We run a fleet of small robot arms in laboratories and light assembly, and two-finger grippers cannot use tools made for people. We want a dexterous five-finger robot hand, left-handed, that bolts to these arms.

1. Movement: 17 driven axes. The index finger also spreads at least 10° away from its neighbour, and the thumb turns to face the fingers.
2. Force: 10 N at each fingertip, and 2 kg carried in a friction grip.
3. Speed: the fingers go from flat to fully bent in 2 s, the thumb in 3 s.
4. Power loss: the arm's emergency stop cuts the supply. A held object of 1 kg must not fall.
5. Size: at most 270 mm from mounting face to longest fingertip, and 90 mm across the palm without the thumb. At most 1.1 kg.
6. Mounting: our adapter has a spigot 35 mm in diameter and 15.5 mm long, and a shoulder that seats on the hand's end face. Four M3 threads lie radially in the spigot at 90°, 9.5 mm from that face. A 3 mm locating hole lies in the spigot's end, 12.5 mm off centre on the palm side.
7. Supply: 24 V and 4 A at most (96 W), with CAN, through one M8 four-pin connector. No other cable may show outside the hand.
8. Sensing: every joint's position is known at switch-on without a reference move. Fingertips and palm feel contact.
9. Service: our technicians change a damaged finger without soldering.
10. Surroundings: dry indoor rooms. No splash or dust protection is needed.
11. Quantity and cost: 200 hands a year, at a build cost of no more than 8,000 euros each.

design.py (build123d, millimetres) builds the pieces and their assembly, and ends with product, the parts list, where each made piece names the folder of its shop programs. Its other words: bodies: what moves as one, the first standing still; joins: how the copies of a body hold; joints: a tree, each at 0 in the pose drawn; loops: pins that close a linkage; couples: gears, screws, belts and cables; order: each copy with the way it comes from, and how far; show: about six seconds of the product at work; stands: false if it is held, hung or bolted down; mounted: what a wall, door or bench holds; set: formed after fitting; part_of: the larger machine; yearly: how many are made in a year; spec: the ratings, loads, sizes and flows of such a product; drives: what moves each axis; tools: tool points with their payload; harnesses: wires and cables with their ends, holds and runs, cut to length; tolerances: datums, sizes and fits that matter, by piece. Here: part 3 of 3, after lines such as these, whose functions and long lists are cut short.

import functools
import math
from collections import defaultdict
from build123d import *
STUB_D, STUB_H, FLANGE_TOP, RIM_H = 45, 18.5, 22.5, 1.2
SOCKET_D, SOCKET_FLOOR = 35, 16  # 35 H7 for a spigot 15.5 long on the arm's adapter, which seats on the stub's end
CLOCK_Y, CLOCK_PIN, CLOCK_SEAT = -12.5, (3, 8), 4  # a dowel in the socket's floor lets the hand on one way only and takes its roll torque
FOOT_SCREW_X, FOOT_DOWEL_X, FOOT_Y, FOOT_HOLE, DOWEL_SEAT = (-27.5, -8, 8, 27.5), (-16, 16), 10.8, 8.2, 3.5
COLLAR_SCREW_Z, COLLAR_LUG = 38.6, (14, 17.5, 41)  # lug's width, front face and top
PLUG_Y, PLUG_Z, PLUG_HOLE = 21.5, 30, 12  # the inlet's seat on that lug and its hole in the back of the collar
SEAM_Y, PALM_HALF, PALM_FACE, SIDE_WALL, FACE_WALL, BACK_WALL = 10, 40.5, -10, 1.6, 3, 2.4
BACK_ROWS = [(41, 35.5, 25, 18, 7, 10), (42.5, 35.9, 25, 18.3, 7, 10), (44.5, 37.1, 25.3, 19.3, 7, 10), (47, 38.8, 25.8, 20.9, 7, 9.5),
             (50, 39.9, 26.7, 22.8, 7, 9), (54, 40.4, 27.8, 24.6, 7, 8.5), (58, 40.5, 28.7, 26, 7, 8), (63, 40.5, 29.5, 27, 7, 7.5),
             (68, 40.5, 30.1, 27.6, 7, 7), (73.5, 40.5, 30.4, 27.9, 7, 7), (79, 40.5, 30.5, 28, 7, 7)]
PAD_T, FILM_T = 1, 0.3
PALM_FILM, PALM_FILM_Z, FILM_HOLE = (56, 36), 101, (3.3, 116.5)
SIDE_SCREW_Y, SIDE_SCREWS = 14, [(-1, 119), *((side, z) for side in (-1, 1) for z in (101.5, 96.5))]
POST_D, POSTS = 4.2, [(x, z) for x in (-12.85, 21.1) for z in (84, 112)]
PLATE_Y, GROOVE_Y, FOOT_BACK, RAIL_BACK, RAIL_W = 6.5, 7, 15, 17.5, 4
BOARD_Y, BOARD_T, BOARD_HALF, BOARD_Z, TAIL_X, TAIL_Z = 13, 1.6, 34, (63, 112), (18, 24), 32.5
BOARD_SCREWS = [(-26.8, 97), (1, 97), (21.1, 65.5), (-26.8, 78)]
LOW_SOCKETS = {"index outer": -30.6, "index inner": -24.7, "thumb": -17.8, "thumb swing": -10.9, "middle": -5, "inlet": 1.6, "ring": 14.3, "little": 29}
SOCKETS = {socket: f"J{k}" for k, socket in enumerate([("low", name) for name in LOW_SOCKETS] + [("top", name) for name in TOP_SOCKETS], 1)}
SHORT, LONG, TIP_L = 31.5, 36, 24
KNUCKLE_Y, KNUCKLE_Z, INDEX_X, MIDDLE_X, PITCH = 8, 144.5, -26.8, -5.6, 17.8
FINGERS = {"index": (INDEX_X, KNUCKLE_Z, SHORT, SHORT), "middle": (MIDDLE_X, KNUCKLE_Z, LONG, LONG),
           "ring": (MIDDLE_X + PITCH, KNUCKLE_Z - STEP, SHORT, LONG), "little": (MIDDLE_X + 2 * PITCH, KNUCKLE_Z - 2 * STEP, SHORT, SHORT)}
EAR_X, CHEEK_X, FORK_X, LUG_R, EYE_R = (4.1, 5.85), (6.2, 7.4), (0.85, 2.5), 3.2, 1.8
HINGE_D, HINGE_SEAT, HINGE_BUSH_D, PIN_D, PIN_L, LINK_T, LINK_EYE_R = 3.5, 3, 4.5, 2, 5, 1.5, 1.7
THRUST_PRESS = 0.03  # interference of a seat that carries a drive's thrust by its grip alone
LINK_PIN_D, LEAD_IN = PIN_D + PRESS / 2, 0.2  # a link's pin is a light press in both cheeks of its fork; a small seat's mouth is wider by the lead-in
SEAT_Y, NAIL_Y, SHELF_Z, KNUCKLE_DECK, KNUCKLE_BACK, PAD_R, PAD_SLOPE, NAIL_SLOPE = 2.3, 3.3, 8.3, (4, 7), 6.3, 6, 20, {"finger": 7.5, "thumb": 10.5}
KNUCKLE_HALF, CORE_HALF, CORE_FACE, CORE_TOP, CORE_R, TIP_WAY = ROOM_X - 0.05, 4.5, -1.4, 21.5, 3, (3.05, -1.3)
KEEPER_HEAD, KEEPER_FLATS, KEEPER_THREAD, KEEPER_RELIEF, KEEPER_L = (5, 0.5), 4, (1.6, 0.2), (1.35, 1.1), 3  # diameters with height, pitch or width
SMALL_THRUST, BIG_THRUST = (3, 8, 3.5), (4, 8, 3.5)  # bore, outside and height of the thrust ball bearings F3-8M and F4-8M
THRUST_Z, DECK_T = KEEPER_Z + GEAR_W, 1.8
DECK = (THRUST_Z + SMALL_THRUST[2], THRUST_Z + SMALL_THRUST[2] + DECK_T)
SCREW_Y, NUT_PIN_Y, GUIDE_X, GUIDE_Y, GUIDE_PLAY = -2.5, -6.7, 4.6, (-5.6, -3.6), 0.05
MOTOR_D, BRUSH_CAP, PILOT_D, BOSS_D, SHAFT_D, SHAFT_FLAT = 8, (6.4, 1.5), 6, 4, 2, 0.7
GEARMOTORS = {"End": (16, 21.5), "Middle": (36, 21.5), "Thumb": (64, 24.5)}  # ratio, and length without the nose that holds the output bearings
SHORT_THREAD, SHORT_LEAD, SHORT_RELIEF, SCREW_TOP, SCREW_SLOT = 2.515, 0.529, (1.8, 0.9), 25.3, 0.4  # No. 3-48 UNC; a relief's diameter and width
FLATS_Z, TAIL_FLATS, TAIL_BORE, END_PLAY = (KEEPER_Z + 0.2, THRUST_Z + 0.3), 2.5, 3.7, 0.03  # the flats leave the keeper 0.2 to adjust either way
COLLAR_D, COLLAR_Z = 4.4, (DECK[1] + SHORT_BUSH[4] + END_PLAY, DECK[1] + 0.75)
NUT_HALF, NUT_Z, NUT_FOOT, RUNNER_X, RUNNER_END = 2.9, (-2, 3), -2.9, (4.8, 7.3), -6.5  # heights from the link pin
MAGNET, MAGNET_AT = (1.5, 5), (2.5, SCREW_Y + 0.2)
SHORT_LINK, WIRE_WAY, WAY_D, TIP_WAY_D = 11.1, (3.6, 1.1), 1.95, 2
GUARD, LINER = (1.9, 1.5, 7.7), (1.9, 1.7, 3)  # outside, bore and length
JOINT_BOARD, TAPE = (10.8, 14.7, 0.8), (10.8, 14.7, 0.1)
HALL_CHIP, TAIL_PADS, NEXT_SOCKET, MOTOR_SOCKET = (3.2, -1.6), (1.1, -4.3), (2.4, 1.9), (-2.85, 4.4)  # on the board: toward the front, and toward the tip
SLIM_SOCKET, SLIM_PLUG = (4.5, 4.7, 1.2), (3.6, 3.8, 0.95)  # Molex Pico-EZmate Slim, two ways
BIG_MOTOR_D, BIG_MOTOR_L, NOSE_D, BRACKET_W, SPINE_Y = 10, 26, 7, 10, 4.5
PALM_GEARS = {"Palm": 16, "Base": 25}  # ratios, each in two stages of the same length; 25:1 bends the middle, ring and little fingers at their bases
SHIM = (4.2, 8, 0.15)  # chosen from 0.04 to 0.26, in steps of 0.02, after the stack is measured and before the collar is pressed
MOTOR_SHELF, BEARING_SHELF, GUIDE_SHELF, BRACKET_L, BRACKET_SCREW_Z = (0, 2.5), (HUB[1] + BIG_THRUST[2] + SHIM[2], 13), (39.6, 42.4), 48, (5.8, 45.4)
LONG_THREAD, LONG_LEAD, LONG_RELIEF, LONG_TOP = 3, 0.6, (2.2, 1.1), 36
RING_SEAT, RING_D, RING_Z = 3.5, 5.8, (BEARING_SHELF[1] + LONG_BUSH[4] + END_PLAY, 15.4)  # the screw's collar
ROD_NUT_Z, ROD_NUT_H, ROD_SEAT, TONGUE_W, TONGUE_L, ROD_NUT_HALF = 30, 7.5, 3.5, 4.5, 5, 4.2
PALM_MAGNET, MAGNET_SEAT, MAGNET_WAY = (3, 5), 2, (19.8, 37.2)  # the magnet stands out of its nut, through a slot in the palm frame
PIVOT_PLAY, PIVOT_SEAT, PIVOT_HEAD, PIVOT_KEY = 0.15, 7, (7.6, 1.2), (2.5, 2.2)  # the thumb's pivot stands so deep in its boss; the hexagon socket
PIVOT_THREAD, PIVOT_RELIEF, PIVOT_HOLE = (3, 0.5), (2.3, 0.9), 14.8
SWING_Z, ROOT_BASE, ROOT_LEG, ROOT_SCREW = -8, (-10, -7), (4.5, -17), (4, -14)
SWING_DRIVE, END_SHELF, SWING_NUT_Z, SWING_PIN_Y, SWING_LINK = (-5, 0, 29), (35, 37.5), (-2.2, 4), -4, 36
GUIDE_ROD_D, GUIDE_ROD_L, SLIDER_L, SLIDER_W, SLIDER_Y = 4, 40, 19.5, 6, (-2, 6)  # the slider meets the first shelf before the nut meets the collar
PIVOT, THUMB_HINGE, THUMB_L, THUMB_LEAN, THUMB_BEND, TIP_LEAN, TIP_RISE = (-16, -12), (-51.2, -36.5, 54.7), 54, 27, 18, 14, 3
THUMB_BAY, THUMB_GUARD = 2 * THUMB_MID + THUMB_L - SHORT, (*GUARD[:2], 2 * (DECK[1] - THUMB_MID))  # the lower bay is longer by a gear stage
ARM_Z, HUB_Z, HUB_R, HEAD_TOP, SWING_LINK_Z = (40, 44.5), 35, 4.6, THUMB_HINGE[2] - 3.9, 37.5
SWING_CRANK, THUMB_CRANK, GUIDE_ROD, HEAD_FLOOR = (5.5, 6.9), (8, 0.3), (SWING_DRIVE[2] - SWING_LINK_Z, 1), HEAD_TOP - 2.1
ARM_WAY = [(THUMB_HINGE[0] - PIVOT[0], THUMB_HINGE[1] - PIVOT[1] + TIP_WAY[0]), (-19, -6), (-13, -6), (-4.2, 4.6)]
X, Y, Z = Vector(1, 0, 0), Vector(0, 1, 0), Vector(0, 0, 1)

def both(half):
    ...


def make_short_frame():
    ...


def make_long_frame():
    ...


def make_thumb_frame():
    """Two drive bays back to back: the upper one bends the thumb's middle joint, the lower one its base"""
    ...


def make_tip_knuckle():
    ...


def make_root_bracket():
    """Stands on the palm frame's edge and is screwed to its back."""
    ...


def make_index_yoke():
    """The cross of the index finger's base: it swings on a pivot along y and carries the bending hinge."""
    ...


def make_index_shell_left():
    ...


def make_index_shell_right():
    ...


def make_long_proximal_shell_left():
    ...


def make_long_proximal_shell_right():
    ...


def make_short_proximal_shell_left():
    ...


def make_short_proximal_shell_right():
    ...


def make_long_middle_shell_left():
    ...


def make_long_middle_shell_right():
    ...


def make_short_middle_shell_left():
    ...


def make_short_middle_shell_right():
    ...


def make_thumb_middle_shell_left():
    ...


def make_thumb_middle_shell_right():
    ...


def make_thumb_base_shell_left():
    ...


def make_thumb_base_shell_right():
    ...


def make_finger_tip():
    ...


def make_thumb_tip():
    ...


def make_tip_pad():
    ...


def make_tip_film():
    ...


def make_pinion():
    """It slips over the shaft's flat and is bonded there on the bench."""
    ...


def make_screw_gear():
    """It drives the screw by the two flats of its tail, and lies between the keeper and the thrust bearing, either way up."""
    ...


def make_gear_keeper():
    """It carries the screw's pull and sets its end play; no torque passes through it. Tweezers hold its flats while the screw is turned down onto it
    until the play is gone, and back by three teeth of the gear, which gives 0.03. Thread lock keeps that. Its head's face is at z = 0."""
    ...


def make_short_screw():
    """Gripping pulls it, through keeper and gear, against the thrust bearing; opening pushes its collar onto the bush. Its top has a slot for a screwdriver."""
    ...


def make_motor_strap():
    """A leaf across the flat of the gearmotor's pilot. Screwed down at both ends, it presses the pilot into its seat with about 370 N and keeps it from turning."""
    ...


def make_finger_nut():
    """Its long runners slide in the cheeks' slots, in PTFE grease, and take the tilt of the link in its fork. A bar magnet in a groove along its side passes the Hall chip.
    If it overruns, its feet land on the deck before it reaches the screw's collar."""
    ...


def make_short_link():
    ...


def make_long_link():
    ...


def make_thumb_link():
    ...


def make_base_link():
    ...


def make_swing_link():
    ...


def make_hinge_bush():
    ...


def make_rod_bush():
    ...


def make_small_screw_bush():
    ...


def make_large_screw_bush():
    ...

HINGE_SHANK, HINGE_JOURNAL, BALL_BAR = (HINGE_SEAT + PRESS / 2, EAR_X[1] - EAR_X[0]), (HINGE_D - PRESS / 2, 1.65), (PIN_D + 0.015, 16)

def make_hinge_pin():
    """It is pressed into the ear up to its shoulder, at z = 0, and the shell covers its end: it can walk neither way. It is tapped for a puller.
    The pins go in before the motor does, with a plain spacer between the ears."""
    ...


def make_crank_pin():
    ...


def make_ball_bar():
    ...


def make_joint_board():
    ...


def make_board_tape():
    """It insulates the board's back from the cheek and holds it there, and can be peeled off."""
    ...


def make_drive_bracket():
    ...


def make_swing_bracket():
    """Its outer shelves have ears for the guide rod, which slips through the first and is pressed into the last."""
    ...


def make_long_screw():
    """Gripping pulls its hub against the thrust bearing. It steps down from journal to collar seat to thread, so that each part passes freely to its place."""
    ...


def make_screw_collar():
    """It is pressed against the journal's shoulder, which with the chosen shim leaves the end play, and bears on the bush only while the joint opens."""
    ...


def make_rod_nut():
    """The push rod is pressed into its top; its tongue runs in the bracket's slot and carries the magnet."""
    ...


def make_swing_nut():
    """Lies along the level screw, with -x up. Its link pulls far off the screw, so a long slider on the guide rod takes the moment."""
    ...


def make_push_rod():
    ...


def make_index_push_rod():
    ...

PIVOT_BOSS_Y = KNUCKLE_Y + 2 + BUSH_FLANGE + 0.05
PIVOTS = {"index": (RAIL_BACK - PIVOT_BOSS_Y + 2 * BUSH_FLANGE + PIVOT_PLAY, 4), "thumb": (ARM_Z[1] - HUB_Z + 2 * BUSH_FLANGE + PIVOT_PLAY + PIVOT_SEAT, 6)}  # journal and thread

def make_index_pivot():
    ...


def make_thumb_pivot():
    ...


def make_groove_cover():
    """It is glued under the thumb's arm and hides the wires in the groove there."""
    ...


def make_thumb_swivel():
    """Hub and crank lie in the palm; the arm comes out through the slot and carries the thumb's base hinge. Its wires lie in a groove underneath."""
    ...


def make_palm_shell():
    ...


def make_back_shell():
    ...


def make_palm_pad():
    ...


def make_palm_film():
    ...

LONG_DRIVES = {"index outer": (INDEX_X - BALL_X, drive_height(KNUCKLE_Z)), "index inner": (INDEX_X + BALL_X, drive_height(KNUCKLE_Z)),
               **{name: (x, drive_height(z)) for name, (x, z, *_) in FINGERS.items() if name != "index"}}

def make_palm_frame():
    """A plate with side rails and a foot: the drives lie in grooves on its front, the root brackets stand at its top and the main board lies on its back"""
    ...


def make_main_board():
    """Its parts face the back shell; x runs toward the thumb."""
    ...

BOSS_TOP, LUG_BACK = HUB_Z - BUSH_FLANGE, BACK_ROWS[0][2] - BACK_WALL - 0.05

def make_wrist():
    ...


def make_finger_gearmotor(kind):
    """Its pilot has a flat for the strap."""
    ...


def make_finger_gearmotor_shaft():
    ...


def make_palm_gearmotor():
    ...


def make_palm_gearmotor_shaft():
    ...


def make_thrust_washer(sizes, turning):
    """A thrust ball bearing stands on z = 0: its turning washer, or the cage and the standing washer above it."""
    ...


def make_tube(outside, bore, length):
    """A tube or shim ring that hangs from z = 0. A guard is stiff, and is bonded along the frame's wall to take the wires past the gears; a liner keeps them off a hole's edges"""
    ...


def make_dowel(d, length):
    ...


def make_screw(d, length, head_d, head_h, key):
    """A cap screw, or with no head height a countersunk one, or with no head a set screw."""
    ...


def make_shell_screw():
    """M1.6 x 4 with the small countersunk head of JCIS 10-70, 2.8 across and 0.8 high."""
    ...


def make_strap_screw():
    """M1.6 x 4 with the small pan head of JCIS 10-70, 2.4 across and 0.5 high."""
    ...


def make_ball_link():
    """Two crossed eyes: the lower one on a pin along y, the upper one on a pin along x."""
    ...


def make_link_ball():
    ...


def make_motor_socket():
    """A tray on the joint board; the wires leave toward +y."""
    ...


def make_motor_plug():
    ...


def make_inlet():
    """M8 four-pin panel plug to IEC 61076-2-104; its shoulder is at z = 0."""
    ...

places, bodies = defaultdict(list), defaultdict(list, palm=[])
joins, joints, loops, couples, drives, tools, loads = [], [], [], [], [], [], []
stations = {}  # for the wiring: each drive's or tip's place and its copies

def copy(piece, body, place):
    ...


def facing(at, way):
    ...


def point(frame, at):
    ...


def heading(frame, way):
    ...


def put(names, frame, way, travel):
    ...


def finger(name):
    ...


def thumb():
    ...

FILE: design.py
def hand():
    """Lays out all copies and gives the order of assembly."""
    here = Pos()
    wrist, frame, inlet = copy("Wrist", "palm", here), copy("Palm frame", "palm", here), copy("Inlet socket", "palm", INLET_PLACE)
    clock = copy("Clocking pin", "palm", Pos(0, CLOCK_Y, SOCKET_FLOOR + CLOCK_SEAT - CLOCK_PIN[1]))
    dowels = [copy("Dowel", "palm", Pos(x, FOOT_Y, FLANGE_TOP - DOWEL_SEAT)) for x in FOOT_DOWEL_X]
    foot = [copy("Long wrist screw, thread lock" if inner else "Wrist screw, thread lock", "palm", facing((x, FOOT_Y, (SOCKET_FLOOR if inner else STUB_H) + 0.04), -Z))
            for x in FOOT_SCREW_X for inner in [abs(x) < STUB_D / 2]]
    boss = [copy("Rod bush", "palm", facing((INDEX_X, y, KNUCKLE_Z + SWING_Z), way)) for y, way in ((PIVOT_BOSS_Y, Y), (RAIL_BACK, -Y))]
    *digits, thumb_pivot = [step for name in FINGERS for step in finger(name)] + thumb()
    shell, back, film, pad = (copy(piece, "palm", here) for piece in ("Palm shell", "Back shell", "Palm tactile sensor", "Palm pad"))
    board = copy("Main board", "palm", Plane((0, BOARD_Y, 0), x_dir=-X, z_dir=Y).location)
    joins.extend([dowel, wrist, "press"] for dowel in dowels)  # m6 in H7 is only a tap fit: the frame shuts them in
    joins.extend([*([bush, frame, "press"] for bush in boss), [clock, wrist, "press"], [film, shell, "glue"], [pad, shell, "glue"]])
    from_behind = lambda spots, y: put([copy("Frame screw, thread lock", "palm", facing((x, y, z), Y)) for x, z in spots], here, Y, 15)
    return [*groups, {"put": [frame]}, put(boss[0], here, -Y, 10), put(boss[1], here, Y, 10), *fit_drives,
            {"group": "wrist", "steps": [{"put": [wrist]}, put(dowels, here, Z, 16), put(clock, here, -Z, 24), put(inlet, here, Y, 20)]},
            *digits, put("@wrist", here, -Z, 20), put(foot, here, -Z, 30), thumb_pivot,
            put(shell, here, -Y, 60), from_behind(POSTS, SEAM_Y), put(film, here, -Y, 40), put(pad, here, -Y, 40),
            put(board, here, Y, 20), from_behind(BOARD_SCREWS, BOARD_Y + BOARD_T), put(back, here, Y, 25),
            *(put(copy("Shell screw", "palm", facing((side * (PALM_HALF + 0.05), SIDE_SCREW_Y, z), side * X)), here, side * X, 6) for side, z in SIDE_SCREWS),
            put(copy("Shell screw", "palm", facing((0, BACK_ROWS[0][2] + 0.05, COLLAR_SCREW_Z), Y)), here, Y, 10)]


INLET_PLACE = Plane((0, PLUG_Y, PLUG_Z), x_dir=X, z_dir=-Y).location
groups, fit_drives = [], []
order = hand()


# ---------------------------------------------------------------- wiring
# 24 V, 4 A and CAN come from the arm through the inlet and the "inlet" harness; the arm's stop button cuts this supply and with it all drives.
#   All 17 drives together take 1.9 A of it at their rated torques, 3.1 A at their peaks and 3.7 A stalled; the controller holds the sum to 4 A.
# 12 V, 5 A, for the palm, from a converter on the main board: six bridges there feed the palm's gearmotors through the "motor" harnesses,
#   3 A at their peak torques and 5 x 0.81 + 0.92 = 5 A at their limits.
# 12 V, 5 A, for the digits, from a second converter: each digit has a fuse of 1 A and a plug, from which three wires (12 V, ground, serial line) go
#   from joint board to joint board. Each of these feeds its own gearmotor with 0.32 A at most, or 0.35 A at the ring finger's middle joint:
#   0.65 A in a finger, 0.68 A in the ring finger, 0.97 A in the thumb, 3.6 A in all.
# 3.3 V for controllers and Hall chips, which read the magnets in the nuts: the main board makes it from the 24 V, each joint board from its 12 V.
# The tips' films hang on the last joint board of their digit, the palm's film on the main board. The screws lock themselves: there are no brakes.
# Nothing is soldered inside the hand. Each joint board gets its tail of three wires on the bench and is tested there; the tail's crimped contacts are threaded through
#   the guard and latched into a JST SUH housing, which plugs into the board before. A tip's film ends likewise. A motor's leads end in a Molex Pico-EZmate Slim plug,
#   which is pressed on while the motor still leans out of its bay.
harnesses = []
CHAIN_X, MOTOR_AMPS, RING_AMPS = 3.2, 0.32, 0.35  # the last is the limit at the ring finger's middle joint


def harness(name, after, ends, holds, way, wires):
    """One run; its free lengths come from the cutting list."""
    lengths, run = iter(CUT_LENGTHS.get(name, [0] * 9)), []
    for stop in way[:-1]:
        run += [stop, next(lengths)] if isinstance(stop, str) else [stop]
    harnesses.append({"name": name, "after": after, "ends": dict(zip("ab", ends)), "holds": holds, "runs": [[*run, way[-1]]], "wires": wires})


def socket(row, name):
    return {"board": "Main board-1", "ref": SOCKETS[row, name], "after": "Main board-1", "keyed": "by a flag with the number of its socket"}


def tail(station, slope=0.4):
    return {"board": station["board"], "ref": "J1", "by": "solder", "out": heading(station["frame"], (-slope, 0, -1))}


def next_plug(station, **more):
    """JST SUH: its contacts take AWG 28 and 1 A."""
    return {"board": station["board"], "ref": "J2", "out": heading(station["frame"], Z), "amps": 1, "mm2": 0.08, "fitted_in_place": True, **more}


def motor_plug(station):
    mouth = (MOTOR_SOCKET[0], MOTOR_SOCKET[1] + SLIM_SOCKET[1] / 2, TAPE[2] + JOINT_BOARD[2] + SLIM_SOCKET[2] - SLIM_PLUG[2] / 2)
    return {"on": station["socket"], "drawn": station["plug"], "by": "Pico-EZmate 2", "at": point(station["cheek"], mouth), "out": heading(station["frame"], Z), "row": heading(station["frame"], Y), "pitch": 1.2}


def leads(on, frame, at, out, row, pitch=0.8):
    return {"on": on, "by": "lead", "at": point(frame, at), "out": heading(frame, out), "row": heading(frame, row), "pitch": pitch}


def glue(on, frame, at, along=Z, **more):
    return {"by": "glue", "on": on, "at": point(frame, at), "along": heading(frame, along), **more}


def chain(line, motors, rail="+12V", more=0):
    amps = round(motors * (MOTOR_AMPS + 0.005) + more, 2)
    return [[rail, "a.1", "b.1", "AWG30 flex red", amps], ["GND", "a.2", "b.2", "AWG30 flex black", amps], [f"{line}>BUS", "a.3", "b.3", "AWG32 flex grey", 0.01]]


def deck(station):
    """The three wires are a snug fit in the guard, which keeps the bending of the joint below from the solder."""
    return {"by": station["guard"], "at": point(station["frame"], (*WIRE_WAY, THRUST_Z + 0.5)), "along": heading(station["frame"], Z)}


def wire_digit(digit):
    first, second, tip = (stations[f"{digit} {part}"] for part in ("mid", "end", "tip"))
    harness(f"{digit} middle joint", f"@{digit} end board", [next_plug(first, after=f"@{digit} middle"), tail(second)], {"deck": deck(second)},
            ["a", point(second["frame"], (CHAIN_X, 0, 0)), "deck", "b"], chain("NEXT", 1))
    film = leads(tip["film"], tip["frame"] * tip["head"], (TIP_WAY[0], CORE_FACE - FILM_T / 2, SHELF_Z), -Z, -Y, 0.7)
    harness(f"{digit} end joint", tip["film"], [next_plug(second), film], {},
            ["a", point(tip["frame"], (CHAIN_X, 0.5, 0)), point(tip["frame"], (*TIP_WAY, 5)), "b"],
            [["GND", "a.2", "b.1", "AWG32 flex black", 0.01], ["NEXT", "a.3", "b.2", "AWG32 flex grey", 0.01]])
    if digit != "thumb":
        on, at, along = ("Palm frame-1", (5.5, 6, -9), Z) if digit == "index" else (stations[f"{digit} root"]["carrier"], (1.2, 5.4, -9), (0.2, -0.1, 1))
        root = glue(on, first["frame"], at, along, after=f"@{digit} finger")
        harness(f"{digit} base joint", f"@{digit} mid board", [socket("top", digit) | {"fitted_in_place": True}, tail(first)], {"root": root, "deck": deck(first)},
                ["a", "root", point(first["frame"], (CHAIN_X - 0.2, 2.2, 0)), "deck", "b"], chain(f"BUS_{digit.upper()}", 2, f"+12V_{digit.upper()}>+12V", (RING_AMPS - MOTOR_AMPS) * (digit == "ring")))


def wire_thumb_base():
    lower, upper, arm = stations["thumb base"], stations["thumb mid"], Pos(*PIVOT)
    groove, frame, (x, y) = ARM_Z[0] + 1.6, lower["frame"], ARM_WAY[0]
    outer = lambda way: Vector(x, y, groove) + (Vector(ARM_WAY[1]) - Vector(x, y)).normalized() * way
    holds = {"hub": glue("Thumb swivel-1", arm, (*ARM_WAY[-1], ARM_Z[1] - 0.5), -Z), "arm": glue("Thumb swivel-1", arm, (-16, ARM_WAY[1][1], groove), -X),
             "head": glue("Thumb swivel-1", arm, outer(7), outer(0) - outer(1))}
    holds = {name: hold | {"after": "@thumb proximal"} for name, hold in holds.items()}
    holds["bead"] = glue(lower["board"], frame, (3.6, 0.6, lower["board_z"] - 6.8), (0.5, 0.1, 1))  # put on at the bench
    inner = [point(arm, (*at, groove)) for at in ((-6.5, 1.8), (-12.2, -5))]
    harness("thumb base joint", "@thumb base board", [socket("low", "thumb") | {"fitted_in_place": True}, tail(lower, 0.8)], holds,
            ["a", [-19, 13, 50], [-20, 3, 47.5], [-20.2, -5, 49.5], "hub", *inner, "arm", point(arm, outer(20)), "head",
             *(point(arm, at) for at in (outer(2), (x, y, ARM_Z[1]), (x, y, HEAD_FLOOR))), point(frame, (CHAIN_X, 0.2, SHORT - THUMB_L)), "bead", "b"], chain("BUS_THUMB", 3, "+12V_THUMB>+12V"))
    harness("thumb boards", "@thumb mid board", [next_plug(lower), tail(upper)], {},
            ["a", *(point(frame, (*WIRE_WAY, z)) for z in (lower["height"](DECK[1]), DECK[1])), "b"], chain("NEXT", 2))


def wire_motor(name, station):
    frame, motor = station["frame"], station["motor"]
    if "board" in station:
        way = station["height"](1) - station["height"](0)
        can_end = DECK[1] + GEARMOTORS[station["kind"]][1] - BRUSH_CAP[1]
        ends = [motor_plug(station), leads(motor, frame, (3.3, 6.1, station["height"](can_end - 0.6)), (0.5, 0, -way), -Y)]
        nets, via, after, amps = ("MOTOR_A", "MOTOR_B"), [point(frame, at) for at in ((4, 6.3, -2.3), (2.4, 7.5, -4.5), (3, 7.3, -9), (3.6, 6.8, -18)) if way < 0], f"@{name} gearmotor", RING_AMPS if name == "ring mid" else MOTOR_AMPS
    else:
        x, z = LOW_SOCKETS[name], frame.position.Z - BIG_MOTOR_L + 1.5
        aside = {"index outer": 0.6, "little": -0.6}.get(name, 0)
        out = Vector(aside, math.sqrt(1 - aside ** 2), 0) if name in LONG_DRIVES else -X
        ends = [socket("low", name), leads(motor, frame, out * BIG_MOTOR_D / 2 + Z * (1.5 - BIG_MOTOR_L), out, out.cross(-Z))]
        via = {"thumb swing": [[-26, 4, 40], [-18, 13, 43], [x, 16, 52]], "little": [[25.5, 9, 47.5], [27.5, 14, 53]]}.get(name, [[x, 12, z + 1]])
        nets, after, amps = [f"{name.upper().replace(' ', '_')}_{end}" for end in "AB"], f"@{name} drive", 0.81 if name in LONG_DRIVES else 0.92
    harness(f"{name} motor", after, ends, {}, ["a", *via, "b"], [[net, f"a.{k}", f"b.{k}", f"AWG{30 if amps > 0.5 else 32} PTFE {colour}", amps] for k, (net, colour) in enumerate(zip(nets, ("red", "black")), 1)])


CUT_LENGTHS = {**{f"{name} motor": [5.5] for name in stations},
               **{f"{name} base joint": [round(z - 121.5), 23.5 if name == "index" else 22.5, 7] for name, (_, z, *_) in FINGERS.items()},
               **{f"{name} middle joint": [{SHORT: 16.5, LONG: 22.2}[near], 7] for name, (_, _, near, _) in FINGERS.items()},
               **{f"{name} end joint": [{SHORT: 16.3, LONG: 22}[far]] for name, (*_, far) in FINGERS.items()},
               "thumb base joint": [42, 18.5, 18.1, 25, 2], "thumb boards": [22], "thumb middle joint": [16.2, 7], "thumb end joint": [20.3], "thumb base motor": [26.3],
               "index outer motor": [17], "index inner motor": [17], "middle motor": [15], "ring motor": [20], "little motor": [23], "thumb swing motor": [42],
               "palm film": [29], "inlet": [45]}
for name in (*FINGERS, "thumb"):
    wire_digit(name)
wire_thumb_base()
for name, station in stations.items():
    if "motor" in station:
        wire_motor(name, station)
harness("palm film", "Palm tactile sensor-1", [socket("top", "film"), leads("Palm tactile sensor-1", Pos(), (FILM_HOLE[0], PALM_FACE + PAD_T + FILM_T, FILM_HOLE[1]), Y, X)], {},
        ["a", [FILM_HOLE[0], 14, 117.8], [FILM_HOLE[0], PLATE_Y, 117], "b"], [["FILM", "a.1", "b.1", "AWG32 PTFE grey", 0.01], ["GND", "a.2", "b.2", "AWG32 PTFE black", 0.01]])
inlet_pins = {str(k): point(INLET_PLACE, (x, y, 4)) for k, (x, y) in enumerate(((1.7, -0.5), (1.1, 1.45), (-1.7, -0.5), (-1.1, 1.45)), 1)}
harness("inlet", "@wrist", [socket("low", "inlet") | {"out": [0, 0, -1], "fitted_in_place": True}, {**leads("Inlet socket-1", INLET_PLACE, (0, 0, 4), Z, -X), "pins": inlet_pins}], {},
        ["a", [1, 14, 45], [0, 12, 35], "b"],
        [["+24V_IN", "a.2", "b.1", "AWG24 PTFE brown", 4], ["GND", "a.1", "b.3", "AWG24 PTFE blue", 4], ["CANH", "a.3", "b.2", "AWG26 PTFE white", 0.05], ["CANL", "a.4", "b.4", "AWG26 PTFE black", 0.05]])


if __name__ == "__main__":
    def copies(name, piece):
        return [place * piece for place in places[name]]

    assembly = Compound(children=[
        *copies("Wrist", make_wrist()),  # Wrist
        *copies("Palm frame", make_palm_frame()),  # Palm frame
        *copies("Palm shell", make_palm_shell()),  # Palm shell
        *copies("Back shell", make_back_shell()),  # Back shell
        *copies("Palm pad", make_palm_pad()),  # Palm pad
        *copies("Main board", make_main_board()),  # Main board
        *copies("Root bracket", make_root_bracket()),  # Root bracket
        *copies("Index yoke", make_index_yoke()),  # Index yoke
        *copies("Index pivot", make_index_pivot()),  # Index pivot
        *copies("Thumb swivel", make_thumb_swivel()),  # Thumb swivel
        *copies("Thumb pivot", make_thumb_pivot()),  # Thumb pivot
        *copies("Groove cover", make_groove_cover()),  # Groove cover
        *copies("Thumb frame", make_thumb_frame()),  # Thumb frame
        *copies("Short finger frame", make_short_frame()),  # Short finger frame
        *copies("Long finger frame", make_long_frame()),  # Long finger frame
        *copies("Tip knuckle", make_tip_knuckle()),  # Tip knuckle
        *copies("Finger tip", make_finger_tip()),  # Finger tip
        *copies("Thumb tip", make_thumb_tip()),  # Thumb tip
        *copies("Finger pad", make_tip_pad()),  # Finger pad
        *copies("Index shell left", make_index_shell_left()),  # Index shell left
        *copies("Index shell right", make_index_shell_right()),  # Index shell right
        *copies("Long proximal shell left", make_long_proximal_shell_left()),  # Long proximal shell left
        *copies("Long proximal shell right", make_long_proximal_shell_right()),  # Long proximal shell right
        *copies("Short proximal shell left", make_short_proximal_shell_left()),  # Short proximal shell left
        *copies("Short proximal shell right", make_short_proximal_shell_right()),  # Short proximal shell right
        *copies("Long middle shell left", make_long_middle_shell_left()),  # Long middle shell left
        *copies("Long middle shell right", make_long_middle_shell_right()),  # Long middle shell right
        *copies("Short middle shell left", make_short_middle_shell_left()),  # Short middle shell left
        *copies("Short middle shell right", make_short_middle_shell_right()),  # Short middle shell right
        *copies("Thumb middle shell left", make_thumb_middle_shell_left()),  # Thumb middle shell left

        *copies("Thumb middle shell right", make_thumb_middle_shell_right()),  # Thumb middle shell right
        *copies("Thumb base shell left", make_thumb_base_shell_left()),  # Thumb base shell left
        *copies("Thumb base shell right", make_thumb_base_shell_right()),  # Thumb base shell right
        *copies("Pinion", make_pinion()),  # Pinion
        *copies("Screw gear", make_screw_gear()),  # Screw gear
        *copies("Short lead screw", make_short_screw()),  # Short lead screw
        *copies("Gear keeper, thread lock", make_gear_keeper()),  # Gear keeper, thread lock
        *copies("Motor strap", make_motor_strap()),  # Motor strap
        *copies("Finger drive nut", make_finger_nut()),  # Finger drive nut
        *copies("Short link", make_short_link()),  # Short link
        *copies("Long link", make_long_link()),  # Long link
        *copies("Thumb link", make_thumb_link()),  # Thumb link
        *copies("Base link", make_base_link()),  # Base link
        *copies("Swing link", make_swing_link()),  # Swing link
        *copies("Hinge pin", make_hinge_pin()),  # Hinge pin
        *copies("Crank pin", make_crank_pin()),  # Crank pin
        *copies("Ball bar", make_ball_bar()),  # Ball bar
        *copies("Hinge bush", make_hinge_bush()),  # Hinge bush
        *copies("Rod bush", make_rod_bush()),  # Rod bush
        *copies("Small screw bush", make_small_screw_bush()),  # Small screw bush
        *copies("Large screw bush", make_large_screw_bush()),  # Large screw bush
        *copies("Joint board", make_joint_board()),  # Joint board
        *copies("Drive bracket", make_drive_bracket()),  # Drive bracket
        *copies("Swing bracket", make_swing_bracket()),  # Swing bracket
        *copies("Long lead screw", make_long_screw()),  # Long lead screw
        *copies("Screw collar", make_screw_collar()),  # Screw collar
        *copies("Rod nut", make_rod_nut()),  # Rod nut
        *copies("Swing nut", make_swing_nut()),  # Swing nut
        *copies("Push rod", make_push_rod()),  # Push rod
        *copies("Index push rod", make_index_push_rod()),  # Index push rod
        *copies("End gearmotor", make_finger_gearmotor("End")),  # End gearmotor
        *copies("End gearmotor shaft", make_finger_gearmotor_shaft()),  # End gearmotor shaft
        *copies("Middle gearmotor", make_finger_gearmotor("Middle")),  # Middle gearmotor
        *copies("Middle gearmotor shaft", make_finger_gearmotor_shaft()),  # Middle gearmotor shaft
        *copies("Thumb gearmotor", make_finger_gearmotor("Thumb")),  # Thumb gearmotor
        *copies("Thumb gearmotor shaft", make_finger_gearmotor_shaft()),  # Thumb gearmotor shaft
        *copies("Palm gearmotor", make_palm_gearmotor()),  # Palm gearmotor
        *copies("Palm gearmotor shaft", make_palm_gearmotor_shaft()),  # Palm gearmotor shaft
        *copies("Base gearmotor", make_palm_gearmotor()),  # Base gearmotor
        *copies("Base gearmotor shaft", make_palm_gearmotor_shaft()),  # Base gearmotor shaft
        *copies("Small thrust bearing", make_thrust_washer(SMALL_THRUST, False)),  # Small thrust bearing
        *copies("Small thrust washer", make_thrust_washer(SMALL_THRUST, True)),  # Small thrust washer
        *copies("Large thrust bearing", make_thrust_washer(BIG_THRUST, False)),  # Large thrust bearing
        *copies("Large thrust washer", make_thrust_washer(BIG_THRUST, True)),  # Large thrust washer
        *copies("End play shim", make_tube(SHIM[1], SHIM[0], SHIM[2])),  # End play shim
        *copies("Board tape", make_board_tape()),  # Board tape
        *copies("Link pin", make_dowel(LINK_PIN_D, PIN_L)),  # Link pin
        *copies("Wire guard", make_tube(*GUARD)),  # Wire guard
        *copies("Thumb wire guard", make_tube(*THUMB_GUARD)),  # Thumb wire guard
        *copies("Wire liner", make_tube(*LINER)),  # Wire liner
        *copies("Ball link", make_ball_link()),  # Ball link
        *copies("Link ball", make_link_ball()),  # Link ball
        *copies("Guide rod", make_dowel(GUIDE_ROD_D, GUIDE_ROD_L)),  # Guide rod
        *copies("Dowel", make_dowel(PIN_D, 6)),  # Dowel
        *copies("Clocking pin", make_dowel(*CLOCK_PIN)),  # Clocking pin
        *copies("Finger encoder magnet", make_dowel(*MAGNET)),  # Finger encoder magnet
        *copies("Palm encoder magnet", make_dowel(*PALM_MAGNET)),  # Palm encoder magnet
        *copies("Tip tactile sensor", make_tip_film()),  # Tip tactile sensor
        *copies("Palm tactile sensor", make_palm_film()),  # Palm tactile sensor
        *copies("Motor socket", make_motor_socket()),  # Motor socket
        *copies("Motor plug", make_motor_plug()),  # Motor plug
        *copies("Inlet socket", make_inlet()),  # Inlet socket
        *copies("Shell screw", make_shell_screw()),  # Shell screw
        *copies("Strap screw", make_strap_screw()),  # Strap screw
        *copies("Cross screw", make_screw(1.2, 8, 1.8, 0.6, 0.9)),  # Cross screw
        *copies("Set screw, thread lock", make_screw(1.6, 2, 0, 0, 0.7)),  # Set screw, thread lock
        *copies("Frame screw, thread lock", make_screw(2, 6, 3.8, 2, 1.5)),  # Frame screw, thread lock
        *copies("Wrist screw, thread lock", make_screw(3, 10, 6.72, 0, 2)),  # Wrist screw, thread lock
        *copies("Long wrist screw, thread lock", make_screw(3, 12, 6.72, 0, 2)),  # Long wrist screw, thread lock
    ])


def thread(d, pitch, start, end, male=False):
    return {"male": male, "d": d, "pitch": pitch, "from": list(start), "to": list(end)}


def made(folder, material, finish, *threads):
    return {"folder": folder, "material": material, "finish": finish, **({"threads": list(threads)} if threads else {})}


def unit(name, grams, finish="steel", material="steel", *threads):
    return {"bought": name, "grams": grams, "finish": finish, "material": material, **({"threads": list(threads)} if threads else {})}


def pose(swing, base, mid, end, thumb_joints, fingers=tuple(FINGERS)):
    bends = {f"{name} {part}": angle * (name in fingers) for name in FINGERS for part, angle in (("base", base), ("mid", mid), ("end", end))}
    return {"index swing": swing, **bends, **dict(zip(("thumb swing", "thumb base", "thumb mid", "thumb end"), thumb_joints))}


SKIN, STRONG, STAINLESS, BRONZE = "aluminium 6061-T6", "aluminium 7075-T6", "stainless steel 303", "phosphor bronze"
HARD, CASE, STRIP = "stainless steel 420", "case-hardening steel 16MnCr5", "stainless spring steel 301"
TOUGH = "alloy steel 42CrMo4"  # bar as sold, quenched and tempered; what shows is nickel plated
SILVER, BRIGHT, DARK = "bead-blasted aluminium", "polished stainless steel", "#3a3c44 rubber"
SMALL_MOTOR = "coreless DC motor 8 x 16, 12 V 1.2 W, 24000 rpm, with {}:1 steel planetary gearbox and D shaft".format
BIG_MOTOR = "coreless DC motor 10 x 20, 12 V 3 W, 25000 rpm, with {}:1 steel planetary gearbox and D shaft".format
SMALL_BEARING = "grooved thrust ball bearing F3-8M 3x8x3.5"  # static rating about 590 N, which is 41 N on the thumb's tip or 57 N on a finger's
BIG_BEARING = "grooved thrust ball bearing F4-8M 4x8x3.5"  # static rating about 550 N; a peak torque puts 100 to 150 N on it, and the full current limit up to 219 N
BALL_LINK = "twin ball link, 11 mm centres, 2 mm bores"

product = {
    "name": "Dexterous five-finger robot hand, 17 axes",
    "yearly": 200,
    "pieces": {
        "Wrist": made("wrist", SKIN, "aluminium", thread(*PIVOT_THREAD, (*PIVOT, BOSS_TOP - PIVOT_SEAT), (*PIVOT, BOSS_TOP - PIVOT_HOLE))),
        "Palm frame": made("palm_frame", STRONG, "black anodised aluminium"),
        **{name: made(name.lower().replace(" ", "_"), SKIN, SILVER) for name in places if " shell" in name or name.endswith(" tip")},
        "Palm pad": made("palm_pad", "silicone", DARK),
        "Finger pad": made("tip_pad", "silicone", DARK),
        "Main board": made("main_board", "FR4", "green plastic"),
        "Joint board": made("joint_board", "FR4", "black plastic"),
        **{name: made(name.lower().replace(" ", "_"), TOUGH, "nickel") for name in ("Root bracket", "Thumb swivel", "Tip knuckle")},
        "Index yoke": made("index_yoke", TOUGH, "nickel", thread(*PIVOT_THREAD, (0, 2, SWING_Z), (0, -2, SWING_Z))),
        **{f"{name.title()} pivot": made(f"{name}_pivot", TOUGH, "nickel", thread(*PIVOT_THREAD, (0, 0, -length - tail), (0, 0, -length - PIVOT_RELIEF[1]), True)) for name, (length, tail) in PIVOTS.items()},
        "Thumb frame": made("thumb_frame", STRONG, "nickel"),
        "Short finger frame": made("short_frame", STRONG, "nickel"),
        "Long finger frame": made("long_frame", STRONG, "nickel"),
        "Pinion": made("pinion", TOUGH, "blackened steel"),
        "Screw gear": made("screw_gear", TOUGH, "blackened steel"),
        "Gear keeper, thread lock": made("gear_keeper", TOUGH, "blackened steel", thread(*KEEPER_THREAD, (0, 0, KEEPER_L), (0, 0, KEEPER_RELIEF[1]), True)),
        "Short lead screw": made("short_screw", TOUGH, "nickel", thread(SHORT_THREAD, SHORT_LEAD, (0, 0, SCREW_TOP), (0, 0, COLLAR_Z[1] + SHORT_RELIEF[1]), True),
                                 thread(*KEEPER_THREAD, (0, 0, FLATS_Z[0]), (0, 0, FLATS_Z[0] + TAIL_BORE))),
        "Motor strap": made("motor_strap", STRIP, "stainless steel"),
        "Groove cover": made("groove_cover", STRIP, "stainless steel"),
        "Crank pin": made("crank_pin", CASE, "nickel") | {"set": True},
        "Long lead screw": made("long_screw", TOUGH, "blackened steel", thread(LONG_THREAD, LONG_LEAD, (0, 0, LONG_TOP), (0, 0, RING_Z[1] + LONG_RELIEF[1]), True)),
        "Finger drive nut": made("finger_nut", BRONZE, "nickel", thread(SHORT_THREAD, SHORT_LEAD, (0, SCREW_Y, NUT_Z[1]), (0, SCREW_Y, NUT_Z[0]))),
        "Rod nut": made("rod_nut", BRONZE, "bronze", thread(LONG_THREAD, LONG_LEAD, (0, 0, ROD_SEAT), (0, 0, 0))),
        "Swing nut": made("swing_nut", BRONZE, "bronze", thread(LONG_THREAD, LONG_LEAD, (0, 0, SWING_NUT_Z[1]), (0, 0, SWING_NUT_Z[0]))),
        **{f"{size} link": made(f"{size.lower()}_link", STRIP, "stainless steel") for size in ("Short", "Long", "Thumb", "Base", "Swing")},
        **{name: made(name.lower().replace(" ", "_"), HARD, BRIGHT) for name in ("Hinge pin", "Ball bar")},
        "Small screw bush": made("small_screw_bush", BRONZE, "bronze"),
        "Large screw bush": made("large_screw_bush", BRONZE, "bronze"),
        "Hinge bush": made("hinge_bush", BRONZE, "bronze"),
        "Rod bush": made("rod_bush", BRONZE, "bronze"),
        "Drive bracket": made("drive_bracket", STRONG, "black anodised aluminium"),
        "Swing bracket": made("swing_bracket", STRONG, "black anodised aluminium"),
        "Screw collar": made("screw_collar", TOUGH, "blackened steel"),
        "Push rod": made("push_rod", STAINLESS, BRIGHT),
        "Index push rod": made("index_push_rod", STAINLESS, BRIGHT),
        **{f"{kind} gearmotor": unit(SMALL_MOTOR(ratio), round(0.3 * (length + 0.5), 1)) for kind, (ratio, length) in GEARMOTORS.items()},
        **{f"{kind} gearmotor shaft": unit(SMALL_MOTOR(ratio), 0.4) for kind, (ratio, _) in GEARMOTORS.items()},
        **{f"{kind} gearmotor": unit(BIG_MOTOR(ratio), 13, "steel", "steel", thread(NOSE_D, 0.5, (0, 0, 0), (0, 0, MOTOR_SHELF[1]), True)) for kind, ratio in PALM_GEARS.items()},
        **{f"{kind} gearmotor shaft": unit(BIG_MOTOR(ratio), 0.4) for kind, ratio in PALM_GEARS.items()},
        "Small thrust bearing": unit(SMALL_BEARING, 0.25),
        "Small thrust washer": unit(SMALL_BEARING, 0.15),
        "Large thrust bearing": unit(BIG_BEARING, 0.5),
        "Large thrust washer": unit(BIG_BEARING, 0.3),
        "End play shim": unit("precision shim ring 4.2 x 8 x 0.15, from a set of 0.04 to 0.26", 0.04, "stainless steel", "stainless steel"),
        "Board tape": unit("double-sided polyimide insulating tape 0.1, die-cut to 10.8 x 14.7", 0.02, "#b87a2a plastic", "polyimide"),
        "Link pin": unit("hardened stainless dowel pin JIS B 1354 2 p6 x 5", 0.12, "stainless steel", "stainless steel"),
        "Ball link": unit(BALL_LINK, 0.4, "chrome"),
        "Link ball": unit(BALL_LINK, 0.1, "chrome"),
        "Wire guard": unit(f"PEEK tube 1.9 x 0.2, cut to {GUARD[2]}", 0.01, "black plastic", "PEEK"),
        "Thumb wire guard": unit(f"PEEK tube 1.9 x 0.2, cut to {THUMB_GUARD[2]:.1f}", 0.02, "black plastic", "PEEK"),
        "Wire liner": unit("polyimide tube 1.9 x 0.1, cut to 3", 0.01, "#b87a2a plastic", "polyimide"),
        "Guide rod": unit("hardened dowel pin ISO 8734 4 m6 x 40", 3.9),
        "Dowel": {"bought": "ISO2338 2x6"},
        "Clocking pin": {"bought": "ISO2338 3x8"},
        "Finger encoder magnet": {"bought": "MAGNET 1.5x5"},
        "Palm encoder magnet": {"bought": "MAGNET 3x5"},
        "Tip tactile sensor": unit("piezoresistive force sensor film 9 x 16 with leads", 0.06, "#b87a2a plastic", "PET"),
        "Palm tactile sensor": unit("piezoresistive force sensor film 56 x 36 with leads", 0.9, "#b87a2a plastic", "PET"),
        "Motor socket": unit("Molex Pico-EZmate Slim header 202656-0021, 2 ways, 50 V 2.5 A", 0.02, "black plastic", "LCP"),
        "Motor plug": unit("Molex Pico-EZmate Slim crimp housing 202654-0021, 2 ways, 50 V 2.5 A", 0.02, "black plastic", "LCP"),
        "Inlet socket": unit("M8 4-pin panel connector with leads, 30 V 4 A", 5, "nickel", "brass", thread(8, 0.5, (0, 0, 0), (0, 0, 4), True)),
        "Shell screw": unit("cross-recessed countersunk screw JCIS 10-70 type 3 M1.6x4 A2, thread lock", 0.07, "stainless steel", "stainless steel", thread(1.6, 0.35, (0, 0, -0.8), (0, 0, -4), True)),
        "Strap screw": unit("cross-recessed pan head screw JCIS 10-70 type 1 M1.6x4 A2, thread lock", 0.07, "stainless steel", "stainless steel", thread(1.6, 0.35, (0, 0, 0), (0, 0, -4), True)),
        "Cross screw": unit("thread-forming small-head socket screw M1.2x8", 0.07, "blackened steel", "steel", thread(1.2, -0.25, (0, 0, 0), (0, 0, -8), True)),
        "Set screw, thread lock": {"bought": "ISO4026 M1.6x2"},
        "Frame screw, thread lock": {"bought": "ISO4762 M2x6"},
        "Wrist screw, thread lock": {"bought": "ISO10642 M3x10"},
        "Long wrist screw, thread lock": {"bought": "ISO10642 M3x12"},
    },
    "bodies": bodies, "joins": joins, "joints": joints, "loops": loops, "couples": couples, "drives": drives, "tools": tools,
    "harnesses": harnesses,
    "tolerances": {"Hinge pin": {"features": [{"at": [HINGE_SHANK[0] / 2, 0, -HINGE_SHANK[1] / 2], "size": [0, 0.004]}]},  # 0.004 to 0.014 tight in its seat
                   "Long lead screw": {"features": [{"at": [(RING_SEAT + THRUST_PRESS) / 2, 0, sum(RING_Z) / 2], "size": [-0.009, 0.009]}]},  # 0.01 to 0.04 tight in its collar
                   **{name: {"features": [{"at": [x, 0, 0], "size": "H6"} for x in both(sum(EAR_X) / 2)]} for name in ("Short finger frame", "Long finger frame", "Tip knuckle")},
                   "Thumb swivel": {"features": [{"at": point(Pos(THUMB_HINGE), (-PIVOT[0], y - PIVOT[1], 0)), "size": "H6"} for y in both(sum(EAR_X) / 2)]}},
    "order": order,
    "show": [{"move": pose(14, 0, 0, 0, (0, 0, -15, 0)), "seconds": 0.6},
             {"move": pose(0, 57, 27, 2, (55, 16, -14, 0), ["index"]), "seconds": 1.3},
             {"move": pose(0, 5, 5, 5, (80, 0, -10, 0)), "seconds": 1.1},
             {"move": pose(0, 70, 78, 55, (50, 2, 8, 45)), "seconds": 1.7},
             {"move": pose(0, 0, 0, 0, (0, 0, 0, 0)), "seconds": 1.7}],
    "stands": False, "mounted": ["Wrist-1"], "part_of": "robot arm",
    "spec": {"size": [None, None, 240], "grams": 950, "volts": 24, "watts": 96, "loads": loads},
}
